**Product:** pneumatic valve terminal: a row of seven valves with a shared air supply, one network connection and inputs for cylinder sensors

**Who needs it and why**
- Builders of small assembly and handling machines with seven double-acting cylinders close together.
- They want one unit on the machine in place of separate valves, wiring and an input box.

**What it must do**
- Drive each cylinder both ways. If the electricity fails while air is on, each cylinder stays where it was last sent.
- Accept a command that stays on for hours.
- Let a fitter work each valve by hand without power, with 30 N at most at 7 bar.
- Let one valve be changed with all tubes and cables left in place.
- Allow later versions with other mixes of outlets without new housing tools.

**Connections (fixed)**
- Outlets: four valves for 4 mm tube, three for 8 mm. Supply: 10 mm tube. All push-in, ISO 14743.
- Power: M12 plug, 24 V DC ±10 %, separate logic and valve supplies.
- Network: two M12 D-coded Ethernet sockets, and one M8 service socket.
- Sensors: eight M8 three-pin sockets, PNP, IEC 61131-2 type 1.
- Mounting: flat plate, M5 screws, M4 earth screw.

**Targets**
- Size: within 290 × 185 × 75 mm, including the power plug but not tubes or cables.
- Mass: 1.5 kg at most.
- Air: filtered, unlubricated, 3 to 7 bar; the housings must stand 21 bar without bursting.
- Flow: 300 l/min through each 8 mm outlet at 6 bar with a 1 bar drop.
- Power: 15 W at most with every valve switching once a second.
- Environment: IP65, −5 to 50 °C.

**Business**
- 20,000 terminals a year.
- Factory cost: €190 at most, tested.

The designer's answer:

**What the air and the power cuts ask for**

Three demands shape the valves. They must shift at 3 bar, stand 21 bar without bursting, and remember their position without current. The last calls for a 5/2 spool with one pilot for each end and no return spring: seal friction holds the spool between commands.

Long commands and the 15 W limit rule out steady coil current. A coil that fits a slim valve takes about 1.3 W, so seven held on would take 9 W before any electronics run. Each coil therefore gets full voltage for 50 ms only. At one switching a second that averages 0.06 W a valve.

**Choices at the main forks**

| Question | Option | What decides |
|---|---|---|
| Air manifold | One aluminium block | 80.5 × 104 × 42 mm is 0.95 kg before drilling; long drillings, and a new block for each outlet mix |
| | **Moulded slices on tie rods** | Light and cheap at 20,000 a year; one joint face serves every valve slice |
| Moving the spool | Coil pulls it directly | About 5.4 N of friction over 3 mm, against about 1 N over 0.15 mm from the coil |
| | **Air pilot** | 8.9 N at 3 bar |
| Spool seals | Rings on the spool | A 3 mm stroke drags rubber over port edges |
| | **Rings fixed in the bore** | Only smooth, ramped lands pass through them |
| Coil wiring | Loose wires | Fourteen coils to wire by hand, and to unplug at each valve change |
| | **Boards that plug together** | Each slice brings its own contacts |

**A row of slices, with the tubes in the bases**

From left to right come an earthed end plate, a network module, an input module, a supply base, one four-place narrow base, three single wide bases and a right end plate. All tubes enter the bases, so a valve lifts off after two M2 screws.

Valves are 10.3 mm wide. The narrow pitch is 10.6 mm. An 8 mm tube's cartridge needs a 10.8 mm bore, which sets the wide pitch at 12.7 mm.

Galleries for supply, two main exhausts, pilot air and two pilot exhausts run through the slices. The boards have their own sealed duct. The supply and pilot-air windows cover about 370 mm², so 7 bar parts the joints with 370 × 0.7 = 260 N, and proof pressure with 780 N. Three M4 tie rods at 0.6 N·m give about 700 N each. Squeezing the gaskets and creep in the plastic use up part of that; the clamping force left over has to be worked out and tested.

The gaskets between slices lie in 1.2 mm recesses. Their beads stand 30 % above the web, so closing the faces squeezes them by 0.3/1.3 = 23 %. The cartridge bores are 16 mm deep and end 1 mm short of the recess. At 17 mm the upper bore in each wide base would cut the recess's corner in a slit of about 0.1 × 2 mm, and port 4 would seep there.

**A spool that slides through its seals**

The lands are 6.15 mm across: 29.7 mm² × 0.3 MPa = 8.9 N at 3 bar. At each stop four rings touch a land. Their friction, about 5.4 N, is an estimate still to be tested.

Six O-rings sit at 6.5 mm pitch in an 8.2 mm bore, held apart by five acetal cages. The cages are pressed in with their posts above and below the spool, so that the port, which opens from below, feeds both windows; posts at the sides would shut it off from the upper one. The land squeezes the 1.2 mm cord to 1.025 mm, about 15 %. The end cap and the bore's floor set the 3 mm stroke.

**A pilot magnet in a 10.3 mm valve**

The supply seat has a 0.6 mm hole and a 0.1 mm rim. Taken at mid-rim, 7 bar pushes with 0.385 mm² × 0.7 = 0.27 N; the armature spring holds it shut with 0.50 N.

The winding space is 1.2 × 7 mm and holds 2,450 turns of 0.05 mm wire, about 450 ohm. The calculated pull is 1.0 N, or 0.57 N when hot and at low voltage. At 3 bar, air on the seat helps by over 0.11 N, so 0.39 N is enough.

A blue pin above each armature pushes it down by hand.

**Pieces, materials and processes**

| Pieces | Material | Process and what it asks |
|---|---|---|
| Bases, right end plate, plastic covers | PA6-GF30 | Injection moulding: 0.5° draft on most cores, lumps cored out; valve-base galleries cored from both faces |
| Valve body, cap | PA6-GF30 | Injection moulding; the body's bore is reamed |
| Pilot head, lid, floor, bobbin | PBT-GF30 | Injection moulding; lid and floor welded on |
| Cages, override pins | Acetal | Injection moulding, gates kept off sliding faces |
| Left end plate, power cover | Aluminium A380 | Die casting, then tapping; these carry earth and the M12 thread |
| Spool | Aluminium 6061-T6 | Turning, hard anodising |
| Pole, flux sleeve, armature | Stainless steel 430 | Turning: magnetic and rust-resistant |
| Yoke | Steel DC01 | Stamping from one thickness |
| Staples, springs | Stainless steel 304 | Wire bending, coiling |
| Gaskets | NBR | Rubber moulding |
| Boards | FR4 | Etching and reflow |

The €190 limit decides for moulded bases over machined ones. Metal is kept mainly for earth, threads, magnets and wear. Tooling is spread over 20,000 terminals a year, and over 140,000 valves.

**What is bought**

Push-in cartridges, O-rings, silencers, connectors, screws, standoffs and threaded inserts are catalogue parts. One wire staple locks each pair of cartridges.

**Building it from the supply base outwards**

1. Melt inserts into the bases and slide in their boards.
2. Stack gaskets, valve bases and right end plate on the supply base; tighten the tie rods.
3. Screw in two standoffs, add both module bases and the left end plate, and tighten two long screws.
4. Push in cartridges and staples.
5. Build each valve: rings and cages in turn, then the spool, cap, head and pilots; then weld on floor and lid. Screw the valves down.
6. Fit the silencer, power cover and module covers. Test for leaks, switching and communication.

**Check against the brief**

The model that follows still lacks the cure for the flow given under the weak spots, and a plug for the spare supply inlet; these hold up its release.

| Target | Verdict |
|---|---|
| 290 × 185 × 75 mm | Met: 260.7 × 165 × 66.3 mm, with feet and plug |
| 1.5 kg | Met: 1.25 kg by the parts' total |
| Position kept without power | To be tested: nothing drives the spool, but seal friction alone holds it |
| Long commands | To be tested: the electronics must end each coil pulse after 50 ms. A command set before the air is on must be repeated |
| 15 W | To be tested; estimate 12 W |
| Shifts at 3 bar | To be tested: 8.9 N against an estimated 5.4 N; magnet forces are calculated only. The rings' grease must also prove that it lasts in unlubricated air |
| 7 bar, proof 21 bar | To be tested. The cartridges are rated for 10 bar, and the pilots' supply seats may lift above that |
| 300 l/min | **Missed on paper: 240 l/min at most**, from 6 mm² at roughly 40 l/min per mm² |
| Override 30 N | To be tested: 17.3 mm² × 0.7 = 12 N from air, about 5 N from springs, plus seal friction |
| Valve change | Met: two screws, tubes and cables untouched |
| Other outlet mixes | Met in steps of four narrow places or one wide; tie rods change length |
| Fixed connections | Met in type and size, and in number but for the supply: it has two 10 mm inlets into one gallery, and the spare needs a plug that isn't in the model yet. The sensor inputs' circuits are to be tested to IEC 61131-2 type 1. The pilot silencer overhangs half of the right front M5 screw and must be pulled out to reach it from above |
| IP65, −5 to 50 °C | To be tested |
| €190 | Not costed; moulded slices, stamped yokes and bought cartridges serve it, but parts, assembly and testing must be priced before release |

**Weak spots I carry forward**

- **Flow.** At each stop the land's end clears the cage's rim by only 0.3 mm lengthwise. The ring-shaped gap is π × 6.03 × 0.41 mm, less 22 % for the posts: 6 mm². That passes 6 × 40 = 240 l/min at most. The cages need longer windows, with a longer spool stroke if those fall short, to open the gap well beyond 300/40 = 7.5 mm²: the open ring and the passages take their share of the 1 bar too. These lengths have to be worked out and tested for flow, and rims thinner than today's 0.9 mm proved in pressing and under pressure.
- **Pilot end.** The rear pilot lies 26.5 mm beyond the last valve screw, so the gasket there needs a leak test.
- **Pilot O-rings.** The 0.6 mm cords need closer tolerances than usual; the limits for cords and seats are still to be set.
- **End cap.** The driver notch leaves about 0.4 mm beside the valve screw's hole. Moulding trials must show that this wall fills and bears the tightened screw; otherwise it has to be thickened.
- **Service.** A faulty pilot means a new valve, as its head is welded shut.

design.py (build123d, millimetres) builds the pieces and their assembly, and ends with product, the parts list, where each made piece names the folder of its shop programs. Its other words: bodies: what moves as one, the first standing still; joins: how the copies of a body hold; joints: a tree, each at 0 in the pose drawn; after: joints that move first; holds_by: the pair that keeps a setting, or hand, or load; stops: copies that meet at the end of a range; followers: pushed along until they touch; springs: their two ends; order: each copy with the way it comes from, and how far; show: about six seconds of the product at work; stands: false if it is held, hung or bolted down; mounted: what a wall, door or bench holds; yearly: how many are made in a year; spec: the ratings, loads, sizes and flows of such a product; harnesses: wires and cables with their ends, holds and runs, cut to length. Part 1 of 2:

FILE: design.py
"""Valve terminal: bus node, eight-input module and seven double-solenoid 5/2 valves on tie-rod sub-bases."""
from build123d import *


DRAFT = 0.5
DEPTH = 107
WEB, VALVE_WEB, BEAD_W, BEAD_RISE = 1.2, 0.8, 0.6, 1.3  # gaskets of housings and valves; bead sizes in webs, squeezed 23%
BOARD = 1.6
PIN_PITCH, PIN_HOLE, BAR, SOCKET_H, TAIL = 2.54, 1, 2.5, 8.5, 2.3  # board connectors
COIL_PITCH, COIL_HOLE, COIL_SOCKET_H, LINK_PITCH, LINK_HOLE = 2, 0.8, 20, 1.27, 0.65
BOARD_X, PLUG_X, SOCKET_X = 1.1, 2.7, -2.7  # a base's board and its plug from the left face, its socket from the right one
PIP_D, PIP_L = 4, 3.8  # pips line each base up with the next before their connectors meet
PIP_SLOT = PIP_D + 0.8  # one pip of each pair has room along the line between the two
INSIDE_R, RIB_R, CORNER_R = 1.2, 0.8, 1.6  # roots of walls and of ribs, and corners of pockets
GATE_SINK = 0.5  # room for a gate's scar where it faces another piece

# Electrical modules
MODULE, BASE_H, COVER_TOP, COVER_WALL = 50, 34, 53.3, 2.2
SLOPE_Y, SLOPE_TOP = 82, 50  # the covers fall away toward the rear
COVER_SCREWS = [(x, y, seat) for x in (5, 45) for y, seat in ((5.5, 50.5), (101.5, 48.5))]
LINK_SCREWS, LINK_WALL, STANDOFF_L = [(7, 9), (100, 9)], 3, 20  # y, z of the long screws from the left end plate to standoffs on the supply base
LINK_PIPS = [(y, 19.7) for y, _ in LINK_SCREWS]
BUS_WINDOW, BUS_SEAL = (76, 93.4, 11.5, 29.5), (74, 95.4, 9.5, 31.5)
BASE_BOARD_Z, MODULE_BOARD_Z = 16.4, 42.5  # undersides
BUS_X, BUS_Y, BUS_HALF, POWER_HEADER = MODULE / 2, 85, 8.1, (18, 57.5)
LINK_POSTS = EARTH_POST, BUS_POST = (13, BUS_Y), (37, BUS_Y)
POWER_POSTS = BUS_POST, (30, 56)
BOARD_SCREWS = [(x, y) for x in (6.5, 43.5) for y in (29, 77)]
ROWS = [17.7 + 16.5 * k for k in range(4)]
INPUTS = [(x, y) for x in (14.4, 35.6) for y in ROWS]
NETWORK, SYSTEM_PORT = [(13.3, 18.5), (36.7, 18.5)], (15, 90)
COLLAR_TOP, SOCKET_TOP, SOCKET_RING_Z, M8_SHELL, M12_SHELL = 55.8, 55, 51.8, 9.4, 13.4
KEY_ZS = (47.6, 49)  # each socket's hexagon leads the tightening torque into the cover
M12_PINS = [tuple(p.position)[:2] for p in PolarLocations(2.5, 4, 45)]  # IEC 61076-2-101: a plug's pins count anticlockwise,
M12_HOLES, SCREEN_TAILS = [(-x, y) for x, y in M12_PINS], [(-6.3, 0), (6.3, 0)]  # a socket's clockwise
M8_PINS = {3: [(1.7, 0), (-1.7, 0), (0, 1.7)], 4: [(1.7, -0.5), (1.1, 1.45), (-1.7, -0.5), (-1.1, 1.45)]}  # IEC 61076-2-104
NODE_LAMPS, INPUT_LAMPS = (35.5, 90), (15, 90)
LAMPS = [(x, y) for y in (-2.2, 2.2) for x in (-6, -2, 2, 6)]
LAMP_HOLE, LAMP_PIN = 1.6, 1.35  # clear glue fills the gap
LABEL, BARB_Z = (12, 5.8, 1), 0.6
FRONT_LABELS = [Pos(x, 5.5) for x in (18.6, 31.4)]
SIDE_LABELS = [Location((4.8, y), 90) for y in ROWS]
BOX_FACE, BOX_HALF, BOX_Z, LID, PLUG_NECK = -27.7, 23.7, 24.3, 3, 1.4  # power box
BOX_SCREWS = [(MODULE / 2 + u, BOX_Z + v) for u in (-18.8, 18.8) for v in (-13.2, 13.2)]
FLANGE_H, FLANGE_X = 5, -22.5
EARTH = (FLANGE_X, DEPTH / 2, 6.7)

# Pneumatic bases
SUPPLY_X, SUPPLY_L, NARROW, WIDE, END_L = 2 * MODULE, 35.2, 10.6, 12.7, 15
NARROW_X = SUPPLY_X + SUPPLY_L
WIDE_XS = [NARROW_X + 4 * NARROW + k * WIDE for k in range(3)]
END_X = WIDE_XS[-1] + WIDE
VALVE_XS = [NARROW_X + (k + 0.5) * NARROW for k in range(4)] + [x + WIDE / 2 for x in WIDE_XS]
FRONT, DECK, LEDGE = 3, 42, 43.5
SMALL = dict(tube=4, body=8, ring=7.6, groove=6.2, zs=(30, 12.2))  # ISO 14743 push-in ports
MEDIUM = dict(tube=8, body=10.8, ring=12, groove=9.2, zs=(29.3, 14.1))
LARGE = dict(tube=10, body=14, ring=15.5, groove=12.2, zs=(32.3, 11))
SERVICE = dict(SMALL, zs=(35, 22))  # pilot exhaust and spare supply port
PORT_DEPTH, SUPPLY_PORT_X, SERVICE_X = 16, 24.8, 7.5  # this depth keeps 1 mm of wall before the stack gasket's recess
STAPLE_Y, STAPLE_WIRE, STAPLE_L, STAPLE_R = 6, 1.2, 39, 1.8
TROUGH_X, TROUGH_Y, SILENCER_YS = 18, 9.5, (21, 97)  # exhaust trough
TROUGH_MID, TOE_Y, TOE_L, TOE_ZS, LUG_Y, LUG_Z = (TROUGH_X + SUPPLY_L) / 2, 13.6, 2.2, (45.5, 48.3), 104.5, 47.5  # its cover's toe and lug
INTERFACE_SCREWS = [(9, 22), (9, 60)]
FEET, FOOT_H, BUSH_BORE, BUSH_D = [(7.7, FRONT - 8), (7.7, DEPTH + 8)], 7.5, 5.5, 7.53
PILOT_YS = (82, 96.5)
CONTACT_Y, SHROUD = sum(PILOT_YS) / 2, 3.2  # middle and half width of a valve's plug
# Galleries along the stack, as y, z outlines
EXHAUST_5 = [(22, 33.5), (35.5, 33.5), (35.5, 39.5), (22, 39.5)]
SUPPLY_1 = [(21.5, 16.5), (48.5, 16.5), (48.5, 26.5), (33.5, 26.5), (33.5, 20), (24.3, 20), (24.3, 26.5), (21.5, 26.5)]
EXHAUST_3 = [(56.5, 28), (65.5, 28), (65.5, 39.5), (56.5, 39.5)]
PILOT_AIR = [(56.5, 22), (73.5, 22), (73.5, 36.5), (68, 36.5), (68, 25.5), (56.5, 25.5)]
PILOT_EXHAUSTS = [(76, 26), (83.5, 26), (83.5, 39.5), (76, 39.5)], [(95, 34.5), (103.5, 34.5), (103.5, 39.5), (95, 39.5)]  # 82 and 84
DUCT = [(CONTACT_Y + s * u, z) for s in (1, -1) for u, z in [(12.1, 14), (12.1, 23.5), (3.7, 23.5), (3.7, 39.5)][::s]]  # dry: boards and plugs only
GALLERIES, SUPPLY_RISER, BOARD_HALF = [EXHAUST_5, SUPPLY_1, EXHAUST_3, PILOT_AIR, *PILOT_EXHAUSTS], (21.5, 24.3, 22, 31.5), 13
STACK_SEAL = [(20, 15), (50, 15), (50, 20.5), (74.5, 20.5), (74.5, 12.5), (105, 12.5), (105, 41), (55, 41), (55, 28), (37, 28), (37, 41), (20, 41)]
RODS, ROD_SEAT, STACK_PIPS = [(29, 24.5), (99.5, 29.5), (68, 7)], 9.2, [(24, 5.6), (102.5, 6.6)]

# Valve: x from its middle, z from its sole
VALVE_W, VALVE_H, VALVE_Z = 10.3, 23.5, DECK + VALVE_WEB
CAP_Y, BODY_Y, HEAD_Y = 9, 26, 74.5  # front faces
MOUNT_YS, MOUNT_SEAT = (12, 70), 21.2
PORT_PITCH, PORT_SLOT = 6.5, (6.6, 3.6)
PORT_YS = dict(zip((5, 4, 1, 2, 3), (33 + PORT_PITCH * k for k in range(5))))
SEAL_YS, SEAL_GROOVE = [PORT_YS[5] + PORT_PITCH * (k - 0.5) for k in range(6)], 1.5  # rings fixed in the bore, squeezed 15%
BORE, BORE_MOUTH, BORE_Z, BORE_STEP, BORE_END, END_BORE, STROKE = 8.2, 8.6, 10.5, SEAL_YS[-1] + SEAL_GROOVE / 2, 67, 6.5, 3
SPOOL_L, LAND, NECK, LAP, RAMP = 39, 6.15, 3.6, 0.6, (0.2, 0.45)  # ramp: depth and length at each land's edge
SPOOL_Y, CAGE_BORE = BORE_END - STROKE - SPOOL_L / 2, LAND + 0.15
CAP_SCREWS, CAP_SEAT = [(-3.15, 3), (3.15, 18.3)], 23
CAP_GATE_Y, BODY_GATE_Y = 18, 68.5
HEAD_SCREWS, HEAD_SEAT, BOSS_D, BOSS_L = [(2.45, 4), (-2.45, 11)], 75.3, 3.5, 2
PILOT_FEED, REAR_DUCT, FRONT_DUCT, FEED_Z = (-3.1, 72.2), (2.7, 15.8), (-2.9, 19.7), 18.5
# Pilot: heights from the valve's sole
FLOOR_H, FLOOR_Y, YOKE_T, YOKE_R, YOKE_TOP, YOKE_WEB, YOKE_LEGS = 1.2, 75.6, 0.8, 0.5, 12.8, 4.4, (3.1, 3.9)
COIL_D, COIL_BORE, COIL_ZS, PINS_Y = 7.8, 5.4, (3.5, 10.5), PILOT_YS[0] - CONTACT_Y + COIL_PITCH / 2
TUBE, SLEEVE_D, SLEEVE_SEAT, SPIGOT, SLEEVE_ZS, TIGHT = 3.9, 5.4, 6.9, 4.7, (11, 14.5), 0.03
POLE_D, POLE_TOP, VENT_Z, VENT_BORE, ORIFICE, SEAT_RIM, SEAT_Z, LIFT = 3.7, 6.5, 6.57, (1.2, 4.5), 0.6, 0.1, 16.6, 0.15
ARMATURE_D, ARMATURE_Z, BRIM_D, BRIM_Z, SEAL_PAD = 3.6, VENT_Z + LIFT, 4.8, 16.2, (1.3, 0.8)
SLEEVE_LEAD = (0.2, 0.55)  # depth and length: 20 degrees, ISO 3601-2
WELL_Z, BUTTON_Z, IDLE, PUSH, LID_Z = 18, 20.4, 0.25, 0.5, 22.5
SHOULDER_D, SHOULDER_Z = 4.55, 21.7  # keeps the override captive
# This spring shuts the supply seat with 0.50 N against 0.27 N at 7 bar, and holds 10 bar on the seat's outer rim.
# Across the open gap the coil pulls 1.0 N, and 0.57 N at 21.2 V and 70 C; 3 bar on the seat add 0.11 N.
ARMATURE_SPRING = dict(wire=0.25, outer=4.6, active_coils=2, free_length=4.1, fitted_length=BRIM_Z - SLEEVE_ZS[1])
OVERRIDE_SPRING = dict(wire=0.35, outer=3.1, active_coils=2, free_length=3.3, fitted_length=BUTTON_Z - WELL_Z)

PLANES = {"X": Plane.YZ, "Y": Plane.XZ, "Z": Plane.XY}  # outlines across an axis are given in the other two coordinates
CORES = []  # the cored pockets, for the toolmaker


def rect(u0, u1, v0, v1, r=0):
    return poly([(u0, v0), (u1, v0), (u1, v1), (u0, v1)], r)


def poly(points, r=0):
    with BuildSketch() as outline:
        Polygon(*points, align=None)
        if r:
            fillet(outline.vertices(), r)
    return outline.sketch


def discs(d, *centres):
    with BuildSketch() as outline:
        with Locations(*centres):
            Circle(d / 2)
    return outline.sketch


def hexagons(flats, *centres, r=0):
    with BuildSketch() as outline:
        with Locations(*centres):
            RegularPolygon(flats / 2, 6, major_radius=False, rotation=30)
        if r:
            fillet(outline.vertices(), r)
    return outline.sketch


def prisms(axis, a, b, outlines, draft=0, r=0):
    """The outlines extruded along the axis from a to b, narrowing by the draft, with the edges at b rounded by r."""
    sign, solids = -1 if axis == "Y" else 1, []
    plane = PLANES[axis].offset(sign * a)
    way = plane.z_dir * sign * (b - a)
    for face in (f for outline in outlines for f in outline.faces()):
        solid = Solid.extrude(face.moved(plane.location), way)
        sides = [f for f in solid.faces() if abs(f.normal_at().dot(plane.z_dir)) < 0.5]
        solid = solid.draft(sides, Plane(plane.origin, z_dir=way), draft) if draft else solid
        solids.append(solid.fillet(r, solid.faces().sort_by(Axis(plane.origin, way))[-1].edges()) if r else solid)
    return solids


def pad(axis, a, b, *outlines, draft=0, r=0, mode=Mode.ADD):
    add(prisms(axis, a, b, outlines, draft, r), mode=mode)


def cut(axis, a, b, *outlines):
    pad(axis, a, b, *outlines, mode=Mode.SUBTRACT)


def core(axis, a, b, *outlines, draft=DRAFT, r=0):
    """A moulded pocket with its mouth at a and its floor at b, which meets the walls in a radius r."""
    pad(axis, a, b, *outlines, draft=draft, r=r, mode=Mode.SUBTRACT)
    CORES.append((axis, a, b, outlines, draft))


def turned(*steps, bore=0):
    """A round piece about z from steps (diameter, z0, z1), given from below."""
    with BuildPart() as piece:
        with BuildSketch(Plane.XZ):
            rim = [(d / 2, z) for d, *zs in steps for z in zs]
            Polygon((bore / 2, rim[0][1]), *rim, (bore / 2, rim[-1][1]), align=None)
        revolve(axis=Axis.Z)
    return piece.part


def drilled(d, depth):
    return turned((d, 0, depth), (0.1, depth + 0.3 * (d - 0.1)))


def pips(face, places):
    pad("X", face, face + PIP_L - 0.8, discs(PIP_D - 0.08, *places), draft=DRAFT)
    pad("X", face + PIP_L - 0.8, face + PIP_L, discs(PIP_D - 0.2, *places), draft=30)


def gasket(axis, outline, *windows, holes=(), web=WEB):
    """A web that stands from 0 along the axis, with a sealing bead round each window"""
    with BuildSketch() as beads:
        for window in (face for w in windows for face in w.faces()):
            offset(window, BEAD_W * web, mode=Mode.ADD)
        add(outline, mode=Mode.INTERSECT)
    with BuildPart() as seal:
        pad(axis, 0, web, outline)
        pad(axis, web, web * BEAD_RISE, beads.sketch)
        cut(axis, 0, web * BEAD_RISE, *windows, *holes)
    return seal.part


# ---------------------------------------------------------------- electrical side
def cover_profile(wall=0):
    return poly([(-1, -1), (DEPTH + 0.5, -1), (DEPTH + 0.5, SLOPE_TOP - wall), (SLOPE_Y, COVER_TOP - wall), (-1, COVER_TOP - wall)])


def module_rim(inset):
    return rect(inset, MODULE - inset, inset, DEPTH - inset, 1)


def screw_corners(more=0):
    half = 6 + more
    return [rect(-half, half, -half, half, 3.5).moved(Pos(x + (2 if x > MODULE / 2 else -2), y + (2.4 if y > DEPTH / 2 else -2.4))) for x, y, _ in COVER_SCREWS]


def left_plate_hollow():
    with BuildPart() as hollow:
        for x, rise, side, top in ((0, 0, 4, 48.5), (-11, 0.6, 12, 38)):
            front = [(15 + rise, 2.5 + rise), (15 + rise, 20 + rise), (side + 4 * rise, 20 + rise), (side + 4 * rise, top)]
            with BuildSketch(Plane.YZ.offset(x)):
                add(poly([(y - rise, z + rise) for y, z in ((72.5, 2.5), (72.5, 33))] + [(DEPTH - front[-1][0], z) for z in (33 + rise, top)] + front[::-1]))
        loft(ruled=True)
    return hollow.part


def left_plate_casting():
    with BuildPart() as plate:
        pad("Z", 0, 55, poly([(5, -0.3), (5, DEPTH + 0.3), (-3, DEPTH + 0.3), (-14.5, 97.5), (-14.5, 9.5), (-3, -0.3)]), draft=1)
        cut("Y", -1, DEPTH + 1, poly([(-16, 37.2), (1.5, 55), (1.5, 56), (-16, 56)]))
        fillet([e for e in plate.edges() if e.center().X < -5 and e.center().Z > 1], 2.5)
        pad("X", -20, 0, cover_profile(), mode=Mode.INTERSECT)
        cut("Y", SLOPE_Y + 1, SLOPE_Y + 2.6, poly([(-12.5, 40.2), (-1.5, 51.4), (-1.5, 54), (-12.5, 54)]))
        pad("Z", 0, 17.5, rect(-15.2, -12, 15, 92), draft=1)
        pad("Z", 0, FLANGE_H, rect(-30, -16, -9.5, 105.5, 6), rect(-20, -12, 12.5, 94.5), draft=2)
        pad("Z", FLANGE_H, EARTH[2], discs(10, EARTH[:2]), draft=3)
        add(left_plate_hollow(), mode=Mode.SUBTRACT)
        for face, floor in ((-0.3, 12), (DEPTH + 0.3, DEPTH - 12)):
            core("Y", face, floor, rect(-15.5, 0.1 - LINK_WALL, 2.5, 17.5, 1.5), draft=1)
        core("X", 0, -11, rect(*BUS_WINDOW, 1), rect(75.5, 92, 2.5, 8, 1), draft=2)  # the bus gasket seals round the first
        for x, half, rise, drop in ((-11.5, 4.6, 0.5, 5.4), (EARTH_POST[0] - 4.2, 3.7, 0, 4.2), (EARTH_POST[0] + 3.5, 3.4, 0, 3.8)):  # this arm earths the power board
            with BuildSketch(Plane.YZ.offset(x)):
                add(rect(BUS_Y - half, BUS_Y + half, BASE_BOARD_Z - drop, BASE_BOARD_Z + rise))
        loft(ruled=True)
        core("X", 0, -4.5, rect(96.5, 103, 20, 30.5, 1), draft=2)
        core("X", 0, -LINK_WALL - 0.5, discs(4.7, *LINK_SCREWS), draft=2)
        core("Z", FLANGE_H, 0, discs(5.7, (FLANGE_X, -2.7)), discs(6.7, (FLANGE_X, 19.5), (FLANGE_X, 84.5)),
             discs(3.2, (FLANGE_X, 31)), rect(FLANGE_X - 2.9, FLANGE_X + 2.9, 94.5, 103, 2.8), draft=2)
        core("Z", 0, 1.5, rect(-31, -15, 26, 67.5), draft=3)  # relief under the flange
    return plate.part


def make_left_end_plate():
    with BuildPart() as plate:
        add(left_plate_casting())
        cut("Z", 0, EARTH[2], discs(4, EARTH[:2]))  # M4
        cut("Z", 0, BASE_BOARD_Z, discs(3, EARTH_POST))  # M3
    return plate.part


def pip_slot(at):
    with BuildSketch() as outline:
        with Locations(at):
            SlotOverall(PIP_SLOT, PIP_D)
    return outline.sketch


def link_base(open_sides, posts):
    """The tray under a module; the named sides (0 front, 1 rear) are ribbed."""
    with BuildPart() as base:
        pad("Z", 0, BASE_H, rect(0, MODULE, 0, DEPTH))
        core("Z", BASE_H, BASE_H - WEB, module_rim(1.1) - (module_rim(2.3) - screw_corners(-0.2)), draft=0)
        core("Z", BASE_H, 2.5, rect(3.4, MODULE - 3.4, 12.8, DEPTH - 12.8, CORNER_R), r=INSIDE_R)
        pad("Z", 2.5, BASE_BOARD_Z, discs(6.5, *posts), draft=DRAFT)
        core("Z", BASE_BOARD_Z, 4, discs(2.4, *posts))
        core("Z", BASE_H, BASE_H - 7, discs(4, *[s[:2] for s in COVER_SCREWS]), draft=0)
        for side, (face, way) in enumerate(((0, 1), (DEPTH, -1))):
            ys = sorted((face + 2 * way, face + 10.7 * way))
            core("Z", 0, 13.8, rect(11, 16, *ys, CORNER_R), rect(18, MODULE - LINK_WALL + 0.1, *ys, CORNER_R), r=INSIDE_R)
            core("Z", 0, 4.8, rect(2, 9, *ys, 1))
            pad("Z", BASE_H, BASE_H + 8, rect(9.3, MODULE - 9.3, *sorted((face + 2.6 * way, face + 4.6 * way)), 0.5), draft=1)  # leads the module onto its socket
            if side in open_sides:
                core("Y", face, face + 10.5 * way, rect(9, 41, 25.5, 31, 1), rect(3, 47, 16, 23.5, 1), r=RIB_R)
                core("Y", face, face + 2.5 * way, rect(29, 45, 3, 13, 1))
        for face, floor in ((0, 5), (MODULE, MODULE - 5)):
            core("X", face, floor, rect(*BUS_WINDOW, 1))
        core("X", 0, WEB, rect(*BUS_SEAL, 2), draft=0)
        core("X", 0, 18.5, discs(5.6, *LINK_SCREWS))
        core("X", MODULE, MODULE - STANDOFF_L - 0.5, discs(8.7, *LINK_SCREWS))
        core("X", MODULE, MODULE - 0.5, rect(DEPTH / 2 - 7, DEPTH / 2 + 7, -1, 3), draft=0)  # room for the gate scar of the supply base
        pips(MODULE, LINK_PIPS)
    return base.part


def make_link_base():
    with BuildPart() as base:
        add(link_base((0, 1), LINK_POSTS))
        core("X", 0, PIP_L, discs(PIP_D, LINK_PIPS[0]), pip_slot(LINK_PIPS[1]))
    return base.part


def box_outline(inset=0):
    with BuildSketch() as outline:
        half, corner, crown = BOX_HALF - inset, 17.6 - inset, 21 - inset
        with BuildLine():
            for s in (1, -1):
                ThreePointArc((s * half, s * corner), (0, s * crown), (-s * half, s * corner))
                Line((-s * half, s * corner), (-s * half, -s * corner))
        make_face()
        fillet(outline.vertices(), 1.5)
    return outline.sketch.moved(Pos(MODULE / 2, BOX_Z))


def box_room():
    quarter = [(21, 9.5), (15.5, 9.5), (15.5, 16.5), (5, 18)]
    half = quarter + [(-u, v) for u, v in quarter[::-1]]
    return poly([(MODULE / 2 + s * u, BOX_Z + s * v) for s in (1, -1) for u, v in half], 1)


def make_power_base():
    with BuildPart() as base:
        pad("Y", BOX_FACE, 0, box_outline())
        cut("X", 0, MODULE, poly([(0, BASE_H), (0, 47), (-11, 47), (-10.5, 42)]), poly([(0, 13.5), (-10, 13.5), (-15, 2), (0, 2)]))
        add(link_base((1,), POWER_POSTS))
        cut("X", 0, MODULE, poly([(0, 13.5), (0, 0), (0.2, 0)]))
        core("X", 0, 2.5, rect(2, 10.5, 13.4, 24, 1))
        core("Y", BOX_FACE, BOX_FACE + WEB, box_outline(0.9), draft=0)
        core("Y", BOX_FACE, -15.5, box_room())
        for floor, side, low, high in ((-9, 10, 20, 38.5), (-2.5, 4.2, 15.6, 33.5), (0.8, 4.4, 15.8, 31.3), (13.5, 4.6, 16, 25), (13.5, 9.5, 20, 31)):
            core("Y", -15.5, floor, rect(side, MODULE - side, low, high, 1))  # the way of the power leads
        core("Y", BOX_FACE, BOX_FACE + 19, discs(2.4, *BOX_SCREWS))
    return base.part


def power_cover_casting():
    with BuildPart() as cover:
        pad("Y", 0, -LID, box_outline(), draft=3)
        chamfer(cover.faces().sort_by(Axis.Y)[0].edges(), 0.6)
        pad("Y", 0, 3, discs(18, (MODULE / 2, BOX_Z)), draft=3)
        core("Y", -LID, 3, discs(10.4, (MODULE / 2, BOX_Z)), draft=3)
        core("Y", -LID, PLUG_NECK - LID, discs(12.6, (MODULE / 2, BOX_Z)), draft=3)  # seat of the plug's ring
        core("Y", -LID, -1.3, discs(6.2, *BOX_SCREWS), draft=3)
        core("Y", -1.3, 0, discs(3.4, *BOX_SCREWS), draft=3)
    return cover.part


def make_power_cover():
    with BuildPart() as cover:
        add(power_cover_casting())
        cut("Y", -LID, 3, discs(12, (MODULE / 2, BOX_Z)))  # M12 x 1
    return cover.part


def module_cover(collars, labels, lamps):
    """Collars are (diameter, socket shell, thread, places)."""
    with BuildSketch() as mouth:
        add(module_rim(2.4) - screw_corners(-0.4))
        fillet(mouth.vertices().filter_by(lambda v: min(v.X, MODULE - v.X, v.Y, DEPTH - v.Y) < 3), 1.5)
    with BuildPart() as room:
        pad("Z", BASE_H, COVER_TOP, mouth.sketch, draft=1)
        pad("X", 0, MODULE, cover_profile(COVER_WALL), mode=Mode.INTERSECT)
        fillet([e for e in room.edges() if e.center().Z > KEY_ZS[0] and abs(e.center().Y - SLOPE_Y) > 1], COVER_WALL / 2)
        pad("Z", COVER_TOP, MODULE_BOARD_Z + BOARD, discs(5.2, *BOARD_SCREWS), draft=1, mode=Mode.SUBTRACT)
        pad("Z", COVER_TOP, KEY_ZS[0], *[hexagons(shell + 4.8, *places, r=3) for _, shell, _, places in collars], draft=1, mode=Mode.SUBTRACT)
    with BuildPart() as cover:
        pad("Z", BASE_H, COVER_TOP, module_rim(0.05), draft=0.7)
        pad("X", 0, MODULE, cover_profile(), mode=Mode.INTERSECT)
        for d, _, _, places in collars:
            pad("Z", SLOPE_TOP + 1, COLLAR_TOP, discs(d, *places), draft=3)
        fillet(cover.edges().group_by(Axis.Z)[-1], 0.6)
        add(room.part, mode=Mode.SUBTRACT)
        for _, shell, thread, places in collars:
            core("Z", BASE_H, SOCKET_TOP, discs(shell + 0.2, *places), draft=0)
            core("Z", BASE_H, SOCKET_RING_Z + 0.5, discs(shell + 1.55, *places), draft=0)  # seat of the socket's ring
            core("Z", BASE_H, KEY_ZS[1] + 0.2, hexagons(shell + 2.4, *places), draft=0)
            core("Z", KEY_ZS[1] + 0.2, KEY_ZS[1] + 1.4, discs(shell + 2.3, *places), draft=20)
            core("Z", COLLAR_TOP, SOCKET_TOP, discs(thread + 0.2, *places), draft=0)
        for x, y, seat in COVER_SCREWS:
            core("Z", COVER_TOP, seat, discs(6.2, (x, y)))
            core("Z", BASE_H, seat, discs(3.6, (x, y)))
        core("Z", MODULE_BOARD_Z + BOARD, 50.5, discs(1.8, *BOARD_SCREWS))
        core("Z", COVER_TOP, COVER_TOP - LABEL[2], *[label_outline().moved(at) for at in FRONT_LABELS + labels], draft=0)
        core("Z", COVER_TOP, COVER_TOP - LABEL[2], rect(-7.4, -5, -2.4, 2.4).moved(FRONT_LABELS[0]), draft=0)  # for prying the labels out
        core("Z", COVER_TOP, COVER_TOP - 0.4, rect(5, MODULE - 5, SLOPE_Y - 2, SLOPE_Y - 0.8), draft=0)
        cut("Z", SLOPE_TOP - 2, COVER_TOP, discs(LAMP_HOLE, *LAMPS).moved(Pos(lamps)))
    return cover.part, room.part


def node_cover():
    return module_cover([(15.8, M12_SHELL, 12, NETWORK), (14, M8_SHELL, 8, [SYSTEM_PORT])], [], NODE_LAMPS)


def input_cover():
    return module_cover([(11.8, M8_SHELL, 8, INPUTS)], SIDE_LABELS, INPUT_LAMPS)


def make_node_cover():
    return node_cover()[0]


def make_input_cover():
    return input_cover()[0]


def label_outline(more=0):
    x, y = ((size + more) / 2 for size in LABEL[:2])
    return rect(-x, x, -y, y)


def make_label():
    with BuildPart() as label:
        pad("Z", 0, LABEL[2], label_outline(-0.1))
        chamfer(label.edges().group_by(Axis.Z)[-1], 0.3)
        pad("Z", BARB_Z, 0.1, label_outline(0.2), draft=20)  # a barb all round bites into the pocket's wall
    return label.part


def make_light_guide():
    with BuildPart() as guide:
        pad("Z", 0, 1.5, rect(-7.5, 7.5, -3.7, 3.7, 1), draft=1)
        pad("Z", 1.5, 3.5, discs(2.4, *LAMPS), draft=2)
        pad("Z", 3.5, 6.4, discs(LAMP_PIN, *LAMPS))
    return guide.part


def make_cover_gasket():
    return gasket("Z", module_rim(1.2), module_rim(2.1) - screw_corners(-0.3), discs(4.1, *[s[:2] for s in COVER_SCREWS]))


def make_bus_gasket():
    return gasket("X", rect(*BUS_SEAL, 2), rect(*BUS_WINDOW, 1))


def make_power_gasket():
    return gasket("Y", box_outline(1), box_room(), holes=[discs(3.4, *BOX_SCREWS)])


# ---------------------------------------------------------------- boards and connectors
def pin_grid(across, along, pitch):
    return [((i - (across - 1) / 2) * pitch, (j - (along - 1) / 2) * pitch) for j in range(along) for i in range(across)]


def around(places, pattern):
    return [(x + u, y + v) for x, y in places for u, v in pattern]


def corners(x0, x1, y0, y1):
    return [(x0, y0), (x1, y0), (x1, y1), (x0, y1)]


def base_board(length, y=CONTACT_Y, half=BOARD_HALF, start=BOARD_X):
    return corners(start, length - 0.1, y - half, y + half)


def valve_xs(places, pitch):
    return [(k + 0.5) * pitch for k in range(places)]


BUS_PINS, COIL_PINS, VALVE_PINS = pin_grid(2, 5, PIN_PITCH), pin_grid(2, 1, COIL_PITCH), pin_grid(2, 2, COIL_PITCH)
BUS_LINK, VALVE_LINK = pin_grid(1, 12, LINK_PITCH), pin_grid(1, 18, LINK_PITCH)
MODULE_PINS, INTERFACE_X = around([(BUS_X, BUS_Y)], BUS_PINS), 5.6
MODULE_BOARD, LINK_BOARD = corners(3.2, 46.8, 10, 97), base_board(MODULE, BUS_Y, BUS_HALF)
POWER_BOARD = [(9, 51.5), (45, 51.5), (45, BUS_Y - BUS_HALF), *LINK_BOARD[1:3], (9, BUS_Y + BUS_HALF)]
INTERFACE_BOARD = [*base_board(SUPPLY_L, start=INTERFACE_X), (INTERFACE_X, BUS_Y + BUS_HALF), LINK_BOARD[3], LINK_BOARD[0], (INTERFACE_X, BUS_Y - BUS_HALF)]


def board(outline, *holes):
    with BuildPart() as laminate:
        pad("Z", 0, BOARD, poly(outline))
        cut("Z", 0, BOARD, *holes)
    return laminate.part


def link_holes(pins, y, *xs):
    return discs(LINK_HOLE, *around([(x, y) for x in xs], pins))


def make_node_board():
    return board(MODULE_BOARD, discs(PIN_HOLE, *around(NETWORK, M12_HOLES + SCREEN_TAILS), *around([SYSTEM_PORT], M8_PINS[4]), *MODULE_PINS), discs(2.4, *BOARD_SCREWS))


def make_input_board():
    return board(MODULE_BOARD, discs(PIN_HOLE, *around(INPUTS, M8_PINS[3]), *MODULE_PINS), discs(2.4, *BOARD_SCREWS))


def make_power_board():
    return board(POWER_BOARD, discs(PIN_HOLE, *MODULE_PINS), discs(3.2, EARTH_POST, *POWER_POSTS), link_holes(BUS_LINK, BUS_Y, MODULE + SOCKET_X))


def make_link_board():
    return board(LINK_BOARD, discs(PIN_HOLE, *MODULE_PINS), discs(3.2, *LINK_POSTS), link_holes(BUS_LINK, BUS_Y, PLUG_X, MODULE + SOCKET_X))


def make_interface_board():
    return board(INTERFACE_BOARD, link_holes(BUS_LINK, BUS_Y, PLUG_X), link_holes(VALVE_LINK, CONTACT_Y, SUPPLY_L + SOCKET_X))


def make_valve_board(places, pitch):
    sockets = around([(x, CONTACT_Y) for x in valve_xs(places, pitch)], VALVE_PINS)
    return board(base_board(places * pitch), discs(COIL_HOLE, *sockets), link_holes(VALVE_LINK, CONTACT_Y, PLUG_X, places * pitch + SOCKET_X))


def squares(side, places):
    return [rect(x - side / 2, x + side / 2, y - side / 2, y + side / 2) for x, y in places]


def strip_outline(pins, pitch):
    x, y = (v + pitch / 2 for v in pins[-1])
    return rect(-x, x, -y, y)


def make_header(pins, pitch, length):
    with BuildPart() as header:
        pad("Z", -BAR, 0, strip_outline(pins, pitch))
        pad("Z", -BAR - length, TAIL, *squares(pitch / 4, pins))
    return header.part


def make_socket_strip(pins, pitch, high):
    with BuildPart() as strip:
        pad("Z", 0, high, strip_outline(pins, pitch))
        pad("Z", -TAIL, 0, *squares(pitch / 4, pins))
        cut("Z", high - 6.5, high, *squares(pitch / 4, pins))
    return strip.part


def make_link(pins, socket):
    """A right-angle plug that points to -x, or its socket; the origin lies on the board, in the row of tails."""
    half, row, face = pins[-1][1] + LINK_PITCH / 2, squares(0.4, [(y, 1.1) for _, y in pins]), BOARD_X - (SOCKET_X + 0.1 if socket else PLUG_X)
    with BuildPart() as link:
        pad("X", face, -0.5 if socket else 0.5, rect(-half, half, 0, 2.2))
        pad("Z", -TAIL, 0, *squares(0.4, pins))
        pad("X", face, face - 3, *row, mode=Mode.SUBTRACT if socket else Mode.ADD)
    return link.part


ROUND_H = SOCKET_TOP - MODULE_BOARD_Z - BOARD


def make_round_socket(thread, shell, insert, pins):
    ledge = ROUND_H - (SOCKET_TOP - SOCKET_RING_Z) - 0.75  # carries its sealing ring
    with BuildPart() as socket:
        low, high = (z - MODULE_BOARD_Z - BOARD for z in KEY_ZS)
        add(turned((shell, 0, high), (shell + 1.3, high, ledge), (shell, ledge, ROUND_H), bore=thread))
        pad("Z", low, high, hexagons(shell + 2.2, (0, 0)) - discs(thread, (0, 0)))
        add(turned((thread, 0, 1.5), (insert, 1.5, ROUND_H)))
        cut("Z", 3, ROUND_H, discs(1.05, *pins))
        if thread == 12:
            cut("Z", 1.5, ROUND_H, rect(-0.7, 0.7, 3, 4.5), rect(-4.5, -3, -1.1, 1.1))  # the two keyways of the D coding
            pad("Z", -TAIL, 0, discs(0.8, *SCREEN_TAILS))
        pad("Z", -TAIL, 0, discs(0.8, *pins))
    return socket.part


def make_power_plug():  # IEC 61076-2-101, M12 x 1 male
    with BuildPart() as plug:
        add(turned((12, -7, -PLUG_NECK), (11, -PLUG_NECK, 0), (10.5, 0, 4), (12, 4, 13.5)))
        chamfer(plug.edges().sort_by(Axis.Z)[-1], 0.6)
        pad("Z", 0, 3, hexagons(14, (0, 0)))
        cut("Z", 4, 13.5, discs(8.2, (0, 0)) - rect(-0.6, 0.6, 3.2, 4.5))
        pad("Z", 4, 11, discs(1, *M12_PINS))
    return plug.part


# ---------------------------------------------------------------- pneumatic bases
def gallery_windows():
    return [poly(g, 0.5) for g in GALLERIES]


def board_slot():
    return rect(CONTACT_Y - BOARD_HALF - 0.1, CONTACT_Y + BOARD_HALF + 0.1, BASE_BOARD_Z, BASE_BOARD_Z + BOARD + 0.15)


def joint_face(length, board_x):
    """A base's right face. Its board slides into the slots of the duct up to their end, and the next base shuts it in"""
    core("X", length, board_x - 0.1, poly(DUCT, 0.5))
    core("X", length, board_x - 0.1, board_slot(), draft=0)
    core("X", length, length - WEB, poly(STACK_SEAL, 1), draft=0)
    core("Y", DEPTH, DEPTH - 2, rect(board_x + 1, length - 3, 10.5, 33, 1))
    pips(length, STACK_PIPS)


def base_block(length):
    pad("X", 0, length, poly([(FRONT, 0), (DEPTH, 0), (DEPTH, DECK), (CAP_Y - 0.4, DECK), (CAP_Y - 0.5, LEDGE), (FRONT, LEDGE)]))


def leg_x(port):
    return (port["groove"] + STAPLE_WIRE) / 2 - 0.1  # the staple's legs spring against the groove


def port_seats(port, xs, length):
    """Bores for the cartridges, and the slots for the staple that locks each pair; those near a side face are open to it."""
    core("Y", FRONT, FRONT + PORT_DEPTH, discs(port["body"], *[(x, z) for x in xs for z in port["zs"]]))
    inner, outer, groove = leg_x(port) - 0.8, leg_x(port) + 0.7, rect(STAPLE_Y - 0.7, STAPLE_Y + 0.7, 2, LEDGE - 1.3)
    core("X", length, xs[-1] + inner, groove)
    for x in xs:
        if x < NARROW:
            core("X", 0, x - inner, groove)
        else:
            for face in (0, LEDGE):
                core("Z", face, LEDGE / 2, rect(x - inner - 5, x - inner, STAPLE_Y - 0.8, STAPLE_Y + 1.8))
    core("Z", LEDGE, LEDGE - 1.5, *[rect(x - outer, x + outer, STAPLE_Y - 0.7, STAPLE_Y + 0.7) for x in xs], draft=0)


def feet():
    for (x, y), way in zip(FEET, (1, -1)):
        pad("Z", 0, FOOT_H, discs(11.6, (x, y)) + rect(x - 5.8, x + 5.8, *sorted((y, y + 8.5 * way))), draft=1)
        core("Z", FOOT_H, 0, discs(BUSH_D - TIGHT, (x, y)), draft=0)
        core("Z", 0, FOOT_H - 2.5, rect(x - 3.8, x + 3.8, *sorted((y + 5.6 * way, y + 8.5 * way)), 0.5))


def valve_slots(xs, *ports):
    u, v = (size / 2 for size in PORT_SLOT)
    return [rect(x - u, x + u, PORT_YS[p] - v, PORT_YS[p] + v, 0.8) for x in xs for p in ports]


def plug_outline(half, x=0):
    return rect(x - half, x + half, CONTACT_Y - half, CONTACT_Y + half, 0.3)


def squeeze_limits(places, play=0):
    """The pads that a valve is screwed down on; their flat leaves room for a bead of its gasket"""
    return [(discs(4.6 + 2 * play, (0, 0)) & rect(-3, 3, -0.9 - play, 3)).moved(Pos(at)) for at in places]


def sub_base(places, pitch, port, notch):
    length, xs = places * pitch, valve_xs(places, pitch)
    with BuildPart() as base:
        base_block(length)
        mounts = [(x, y) for x in xs for y in MOUNT_YS]
        pad("Z", DECK, VALVE_Z, *squeeze_limits(mounts))
        core("Z", VALVE_Z, VALVE_Z - 5, discs(3, *mounts), draft=0)
        savers = [rect(28, 64, 2.2, 9, 1), rect(56.5, 73, 12.5, 19.5, 1), rect(72, 98.5, 2.2, 11, 1)]
        for face in (0, length):
            core("X", face, length / 2, *gallery_windows(), *savers, discs(4.6, *RODS))
        joint_face(length, BOARD_X)
        core("X", 0, BOARD_X, poly(DUCT, 0.5), draft=0)
        core("X", 0, length - 2, pip_slot(STACK_PIPS[0]), discs(PIP_D, STACK_PIPS[1]))
        port_seats(port, xs, length)
        for ports, floor in (((5, 3), 38), ((1,), 25), ((4,), 28), ((2,), 11)):
            core("Z", DECK, floor, *valve_slots(xs, *ports))
        for p, z in ((4, 30), (2, 13)):  # working passages
            core("Y", FRONT + PORT_DEPTH, PORT_YS[p], *[rect(x - 3.2, x + 3.2, z - 2, z + 2, 1.9) for x in xs])
        core("Z", DECK, 35.5, discs(1.6, *around([(x, 0) for x in xs], [PILOT_FEED])))
        core("Z", DECK, 39, *[plug_outline(SHROUD + 0.1, x) for x in xs], discs(1.2, *[(x, y) for x in xs for y in PILOT_YS]))
        core("Z", DECK, 36.5, *[rect(x - pitch / 2 + 1.3, x + pitch / 2 - 1.3, 15.8, 19.5, 1) for x in xs])
        core("Z", DECK, 34.8, *[rect((k - 0.5) * pitch + 3, (k + 0.5) * pitch - 3, 9, 14.3, 1) for k in range(places + 1)])
        core("Z", 0, 6.5, *[rect(x - pitch / 2 + 1.3, x + pitch / 2 - 1.3, 9, 20, 1) for x in xs])
        core("Y", FRONT, FRONT + 5, discs(2.4, *[(x, 38.8) for x in xs]))  # seats for a label holder
        core("Y", FRONT, FRONT + 4.5, *[rect(x - notch / 2, x + notch / 2, -1, 4, 0.5) for x in xs])
        if port is SMALL:
            core("Y", FRONT, FRONT + PORT_DEPTH, *[rect(x - 4.3, x + 4.3, 17.6, 24.6, 1) for x in xs])
            core("Y", FRONT, FRONT + 0.5, discs(port["body"] + 0.4, *[(x, z) for x in xs for z in port["zs"]]), draft=0)  # lead-in
    return base.part


def make_narrow_base():
    return sub_base(4, NARROW, SMALL, 2.6)


def make_wide_base():
    return sub_base(1, WIDE, MEDIUM, 5)


def make_supply_base():
    left, right = TROUGH_X, SUPPLY_L
    with BuildPart() as base:
        base_block(right)
        pad("Z", DECK, COVER_TOP, rect(left, right + 1, TROUGH_Y, DEPTH + 1), draft=DRAFT)
        pad("Z", 0, COVER_TOP, rect(0, right, 0, DEPTH), mode=Mode.INTERSECT)
        fillet(base.edges().sort_by_distance((left, DEPTH / 2, DECK))[0], INSIDE_R)  # root of the trough's wall
        feet()
        exhaust_5, supply, *air, exhaust_82, exhaust_84 = gallery_windows()
        savers = [(38.5, 53.5, 29.5, 39.5), (51.5, 63, 2.2, 19.5), (65, 73, 12.5, 19.5), (8.3, 18.7, 19.4, 23.9)]
        core("X", right, 20.5, *[rect(*s, CORNER_R) for s in savers], r=INSIDE_R)
        core("X", right, 20.5, rect(26.3, 36.5, 29, 31.8, 1), rect(50.3, 54.7, 22.1, 25.4, 1), r=RIB_R)
        core("X", right, 20.5, exhaust_5 & rect(26, 40, 0, DECK), supply + rect(*SUPPLY_RISER, 0.5), *air, discs(4.4, *RODS))
        core("X", right, 32, rect(8.3, 18.7, 37.3, 40.3, 1))
        core("X", right, 8.5, exhaust_82)
        core("X", right, 8.5, rect(73.5, 95.3, 2.2, 11, CORNER_R), r=INSIDE_R)
        core("X", right, 5.5, exhaust_84, discs(4.4, RODS[1]))
        core("X", right, right - WEB - 9.5, discs(5, *RODS), draft=0)  # the inserts lie under the gasket's floor
        joint_face(right, INTERFACE_X)
        port_seats(LARGE, [SUPPLY_PORT_X], right)
        upper = discs(12.6, (0, 0))
        lower = (upper & rect(-7, 7, -7, 4)) + rect(-2.8, 2.8, 0, 6.1)  # a slot in its flat roof opens it to the gallery
        for way, z, end in zip((upper, lower), LARGE["zs"], (23.8, 47.5)):
            core("Y", FRONT + PORT_DEPTH, end, way.moved(Pos(SUPPLY_PORT_X, z)))
        front, rear = SILENCER_YS
        core("Z", COVER_TOP, COVER_TOP - 3, rect(left + 1.6, right - 1.6, front - 0.1, rear + 0.1), draft=0)  # seat of the silencer
        core("Z", COVER_TOP, DECK, rect(left + 3, right - 3, front + 1.5, rear - 1.5, 1), rect(left + 2.5, right - 2.5, TOE_Y - 0.2, front - 1.7),
             *[rect(x - 1.5, x + 1.5, rear + 1.4, LUG_Y - 1.6, 0.5) for x in (left + 3.1, right - 3.1)])
        core("Z", DECK, 38.5, rect(21.5, 31.8, 26.5, 35, 1), rect(21.5, 31.8, 57, 65, 1))
        core("Z", COVER_TOP, COVER_TOP - 1.3, rect(left + 2.9, right - 2.9, TROUGH_Y - 1, TOE_Y), draft=0)
        core("X", right, left + 2.5, rect(TOE_Y - TOE_L - 0.4, TOE_Y + 0.5, TOE_ZS[0] - 0.5, TOE_ZS[1] + 0.15))
        core("Y", DEPTH, LUG_Y, rect(TROUGH_MID - 4.7, TROUGH_MID + 4.7, LUG_Z - 4.5, COVER_TOP + 1))
        core("Y", LUG_Y, LUG_Y - 7, discs(4, (TROUGH_MID, LUG_Z)), draft=0)
        core("Z", 0, DECK - 2.5, poly([(2.5, 11.5), (10.5, 11.5), (12.5, 9.5), (15.5, 9.5), (15.5, 21), (16.5, 23), (16.5, 49.5), (18.2, 51.5), (18.2, 67), (2.5, 67)], CORNER_R), r=INSIDE_R)
        core("Z", DECK, DECK - 2.5, discs(3.3, *INTERFACE_SCREWS))
        core("X", 0, 18.5, rect(68.7, 72, 2.2, 39.5, 1), r=RIB_R)
        core("X", 0, INTERFACE_X + 0.4, rect(*BUS_WINDOW, 1))
        core("X", 0, INTERFACE_X + 0.4, rect(74.5, 95, 2.2, 8, CORNER_R), r=INSIDE_R)
        core("X", 0, 3, rect(75.5, 104.5, 33, 39.5, 1), rect(97, 104.5, 24, 31, 1), rect(97, 104.5, 13.6, 16.2, 1), r=RIB_R)
        core("X", 0, 10.5, rect(5.3, 9.5, 24, 39.5, 1), rect(5.3, 9.5, 13.6, 16.2, 1), discs(PIP_D, LINK_PIPS[0]), r=RIB_R)
        core("X", 0, PIP_L + 0.3, pip_slot(LINK_PIPS[1]))
        core("X", 0, 9, discs(5, *LINK_SCREWS), draft=0)
        core("X", 0, WEB, rect(*BUS_SEAL, 2), draft=0)
        core("Z", 0, 11.5, rect(11, 33, 97.3, 103.3, CORNER_R), r=INSIDE_R)
        core("Z", 0, 4.8, rect(2.2, 9, 5.8, 9.7, 1), rect(2.2, 9, 97, 104.5, 1), rect(13, 19.3, 9.8, 49, 1), rect(30.3, 33.2, 9, 49, 1))
    return base.part


def make_interface_cover():
    with BuildPart() as cover:
        pad("Z", DECK, COVER_TOP, rect(0.2, TROUGH_X - 0.1, TROUGH_Y, DEPTH, 1), draft=1)
        fillet(cover.edges().group_by(Axis.Z)[-1], 0.5)
        pad("Z", LEDGE, 47.5, rect(0.3, 6.3, FRONT + 0.2, TROUGH_Y + 1.5, 1), draft=1)
        core("Z", DECK, COVER_TOP - 2, rect(2.2, TROUGH_X - 2.1, TROUGH_Y + 2, DEPTH - 2, CORNER_R), draft=1, r=INSIDE_R)
        core("Z", DECK, DECK + INSIDE_R, rect(TROUGH_X - INSIDE_R, TROUGH_X + 1, TROUGH_Y - 1, DEPTH + 1), draft=3)  # clears the root of the trough's wall
        core("Z", LEDGE, 45.8, rect(2, 4.6, 5, TROUGH_Y - 0.5, 0.5), draft=1)
        pad("Z", COVER_TOP - 2, DECK, discs(6, *INTERFACE_SCREWS), draft=1)
        core("Z", DECK, DECK + 8.5, discs(2.4, *INTERFACE_SCREWS))
    return cover.part


def make_exhaust_cover():
    left, right, top, fins = TROUGH_X + 0.1, SUPPLY_L - 0.1, VALVE_Z + VALVE_H - 0.3, 6
    pitch = (right - left - 1.2) / (fins - 1)
    with BuildPart() as cover:
        pad("Z", COVER_TOP, top, rect(left, right, TROUGH_Y, DEPTH))
        core("Z", top, 60, *[rect(left + 1.2 + k * pitch, left + (k + 1) * pitch, TROUGH_Y - 1, DEPTH + 1) for k in range(fins - 1)])
        core("Z", COVER_TOP, 60.5, *[rect(left + 1.2, right - 1.2, 21.5 + 19.1 * k, 39.1 + 19.1 * k) for k in range(4)])
        for face, floor in ((TROUGH_Y, 19.5), (DEPTH, 98.5)):
            core("Y", face, floor, rect(left + 1.2, right - 1.2, COVER_TOP + 1.4, 60.5))
        # It slides forward, so that its toe hooks under the trough's front wall, and one screw holds its lug at the rear
        pad("Z", COVER_TOP, COVER_TOP - 1.2, rect(TROUGH_MID - 5.5, TROUGH_MID + 5.5, TROUGH_Y, TOE_Y + 1), draft=1)
        pad("Z", COVER_TOP, TOE_ZS[0], rect(TROUGH_MID - 5.5, TROUGH_MID + 5.5, TOE_Y, TOE_Y + 3.2), draft=1)
        pad("Y", TOE_Y + 0.5, TOE_Y - TOE_L, rect(TROUGH_MID - 5.2, TROUGH_MID + 5.2, *TOE_ZS))
        pad("Z", COVER_TOP, LUG_Z - 4.2, rect(TROUGH_MID - 4.5, TROUGH_MID + 4.5, LUG_Y, DEPTH), draft=DRAFT)
        core("Y", DEPTH, LUG_Y, discs(3.2, (TROUGH_MID, LUG_Z)))
    return cover.part


def make_silencer():
    with BuildPart() as slab:
        pad("Z", COVER_TOP - 3, COVER_TOP, rect(TROUGH_X + 1.7, SUPPLY_L - 1.7, *SILENCER_YS))
    return slab.part

def make_right_end_plate():
    top = VALVE_Z + VALVE_H - 0.3
    with BuildPart() as plate:
        pad("Z", DECK, top, poly([(-5, CAP_Y), (4.5, CAP_Y), (4.5, 44), (14.8, 63), (14.8, 86), (4.5, 95), (4.5, DEPTH - 0.2), (-5, DEPTH - 0.2)], 2.5), draft=1)
        fillet(plate.edges().group_by(Axis.Z)[-1], 1.2)
        cut("Z", DECK, top, rect(-6, 0, 0, DEPTH))
        base_block(END_L)
        feet()
        port_seats(SERVICE, [SERVICE_X], END_L)
        for end, d, aside in zip(PILOT_YS, (6.6, 4.8), (0.5, 1.3)):  # from both pilot exhaust galleries
            core("Y", FRONT + PORT_DEPTH, end, discs(d, (SERVICE_X - aside, SERVICE["zs"][0])))
        core("Y", FRONT + PORT_DEPTH, 23.5, discs(3, (SERVICE_X, SERVICE["zs"][1])))
        # Ends of the galleries, room for the last board's socket and weight-saving pockets in the inner face
        core("X", 0, 7.5, rect(76, 83.5, 32, 39.5, 1), poly(PILOT_EXHAUSTS[1], 1), rect(21.5, 32.5, 16.5, 20, 0.5), rect(21.5, 24.3, 18, 29.8, 1))
        core("X", 0, 2, rect(26.5, 35.5, 28.5, 31.5, 1), rect(38.5, 53.5, 31.5, 39.5, 1), rect(56.5, 65.5, 31.5, 39.5, 1), rect(68, 73.5, 31.5, 36.5, 1), rect(85.5, 93, 31.5, 39.5, 1))
        core("X", 0, BOARD_X + 0.3, rect(CONTACT_Y - 12, CONTACT_Y + 12, BASE_BOARD_Z + 1, BASE_BOARD_Z + 4.5))
        core("X", 0, PIP_L, pip_slot(STACK_PIPS[0]), discs(PIP_D, STACK_PIPS[1]))
        core("X", 0, 11.5, rect(63, 85, 41.3, top - 3, CORNER_R), r=INSIDE_R)
        core("X", 0, 8.5, rect(57, 61.3, 41.5, top - 3, 1), rect(8.3, 19.8, 27.3, 29.7, 1), r=RIB_R)
        core("X", 0, 5.8, rect(50.5, 55.3, 41.5, top - 3, CORNER_R), rect(87, 90.5, 41.5, top - 3, CORNER_R), r=INSIDE_R)
        core("X", 0, 1.8, rect(12, 48.8, 42.5, top - 3, CORNER_R), rect(92.5, 104, 42.5, top - 3, CORNER_R), r=INSIDE_R)
        core("X", 0, ROD_SEAT, discs(4.6, *RODS))
        core("X", END_L, ROD_SEAT, discs(9.4, *RODS))
        core("X", END_L, 3, rect(9, 61.8, 2.2, 14.5, CORNER_R), poly([(35.2, 16.5), (63.5, 16.5), (63.5, 13.2), (72.5, 13.2), (72.5, 29.5), (35.2, 29.5)], CORNER_R),
             poly([(74.2, 2.2), (105, 2.2), (105, 23.3), (93.3, 23.3), (93.3, 29.5), (74.2, 29.5)], CORNER_R), r=INSIDE_R)
        core("X", END_L, 9.7, rect(21.5, 33.5, 16, 18.5, 1), rect(84.5, 93.2, 31.8, 39.2, 1), rect(95, 105, 35.7, 40, 1))
        core("X", END_L, 10.8, rect(8.3, 23.5, 27.3, 29.7, 1))
        core("X", END_L, 12.7, rect(9, 93.5, 31.5, 39.5, CORNER_R), r=INSIDE_R)
    return plate.part


def make_stack_gasket():
    exhaust_5, supply, exhaust_3, pilot_air, *pilot_exhausts = gallery_windows()
    link = rect(46, 59, 22, 25.5)  # leads supply air to the pilot gallery
    return gasket("X", poly(STACK_SEAL, 1), exhaust_5, supply + rect(*SUPPLY_RISER, 0.5) + link + pilot_air, exhaust_3, *pilot_exhausts,
                  poly(DUCT, 0.5) + board_slot(), holes=[discs(5.4, *RODS)])


def make_valve_gasket():
    windows = *valve_slots([0], *PORT_YS), plug_outline(SHROUD + 0.1), discs(1.4, PILOT_FEED), discs(1.2, *[(0, y) for y in PILOT_YS])  # the last seal on the poles
    mounts = [(0, y) for y in MOUNT_YS]
    return gasket("Z", rect(-5.1, 5.1, CAP_Y - 0.2, DEPTH - 0.3, 1), *windows, holes=[*squeeze_limits(mounts, 0.05), discs(3.1, *mounts)], web=VALVE_WEB)


def make_foot_bush():
    with BuildPart() as bush:
        add(turned((BUSH_D, 0, FOOT_H), bore=BUSH_BORE))
        chamfer(bush.edges().group_by(Axis.Z)[0].sort_by(SortBy.RADIUS)[-1], 0.3)
    return bush.part


def cartridge_shank(port):
    """What lies in the base; z points into the bore."""
    pad("Z", 0, PORT_DEPTH, discs(port["body"], (0, 0)), draft=DRAFT)
    z = STAPLE_Y - FRONT
    add(turned((port["body"] + 1, z - 0.65, z + 0.65), bore=port["groove"]), mode=Mode.SUBTRACT)


def make_cartridge(port):
    with BuildPart() as cartridge:
        add(turned((port["ring"], -3.4, -1.8), (port["tube"] + 1.6, -1.8, 0)))
        fillet(cartridge.edges().sort_by(Axis.Z)[0], 0.5)
        cartridge_shank(port)
        add(turned((port["tube"], -3.4, 14.5), (port["tube"] - 1, 14.5, PORT_DEPTH)), mode=Mode.SUBTRACT)
        chamfer(cartridge.edges().group_by(Axis.Z)[0].sort_by(SortBy.RADIUS)[0], 0.3)
    return cartridge.part


def make_service_plug(d, length):
    with BuildPart() as plug:
        add(turned((d, -length, 0)))
        fillet(plug.edges().sort_by(Axis.Z)[0], 0.6)
        cartridge_shank(SERVICE)
    return plug.part


def make_staple(port):
    x = leg_x(port)
    with BuildPart() as staple:
        with BuildLine(Plane.XZ):
            FilletPolyline((-x, -STAPLE_L), (-x, 0), (x, 0), (x, -STAPLE_L), radius=STAPLE_R)
        with BuildSketch(Plane.XY.offset(-STAPLE_L)):
            add(discs(STAPLE_WIRE, (-x, 0)))
        sweep()
    return staple.part


# ---------------------------------------------------------------- valve
def valve_block(y0, y1):
    pad("Z", 0, VALVE_H, rect(-VALVE_W / 2, VALVE_W / 2, y0, y1))


def mount_hole(y):
    core("Z", VALVE_H, MOUNT_SEAT, discs(4.7, (0, y)))
    for face in (0, MOUNT_SEAT):
        core("Z", face, MOUNT_SEAT / 2, discs(2.4, (0, y)))


def scar_room(y):  # for the gate scar of the valve on the left
    core("X", -VALVE_W / 2, GATE_SINK - VALVE_W / 2, rect(y - 2.6, y + 2.6, 0, 2.2), draft=0)


def long_duct():  # from the rear pilot to the spool's front end
    return rect(-3.8, 0.6, 17.2, 21, 1)
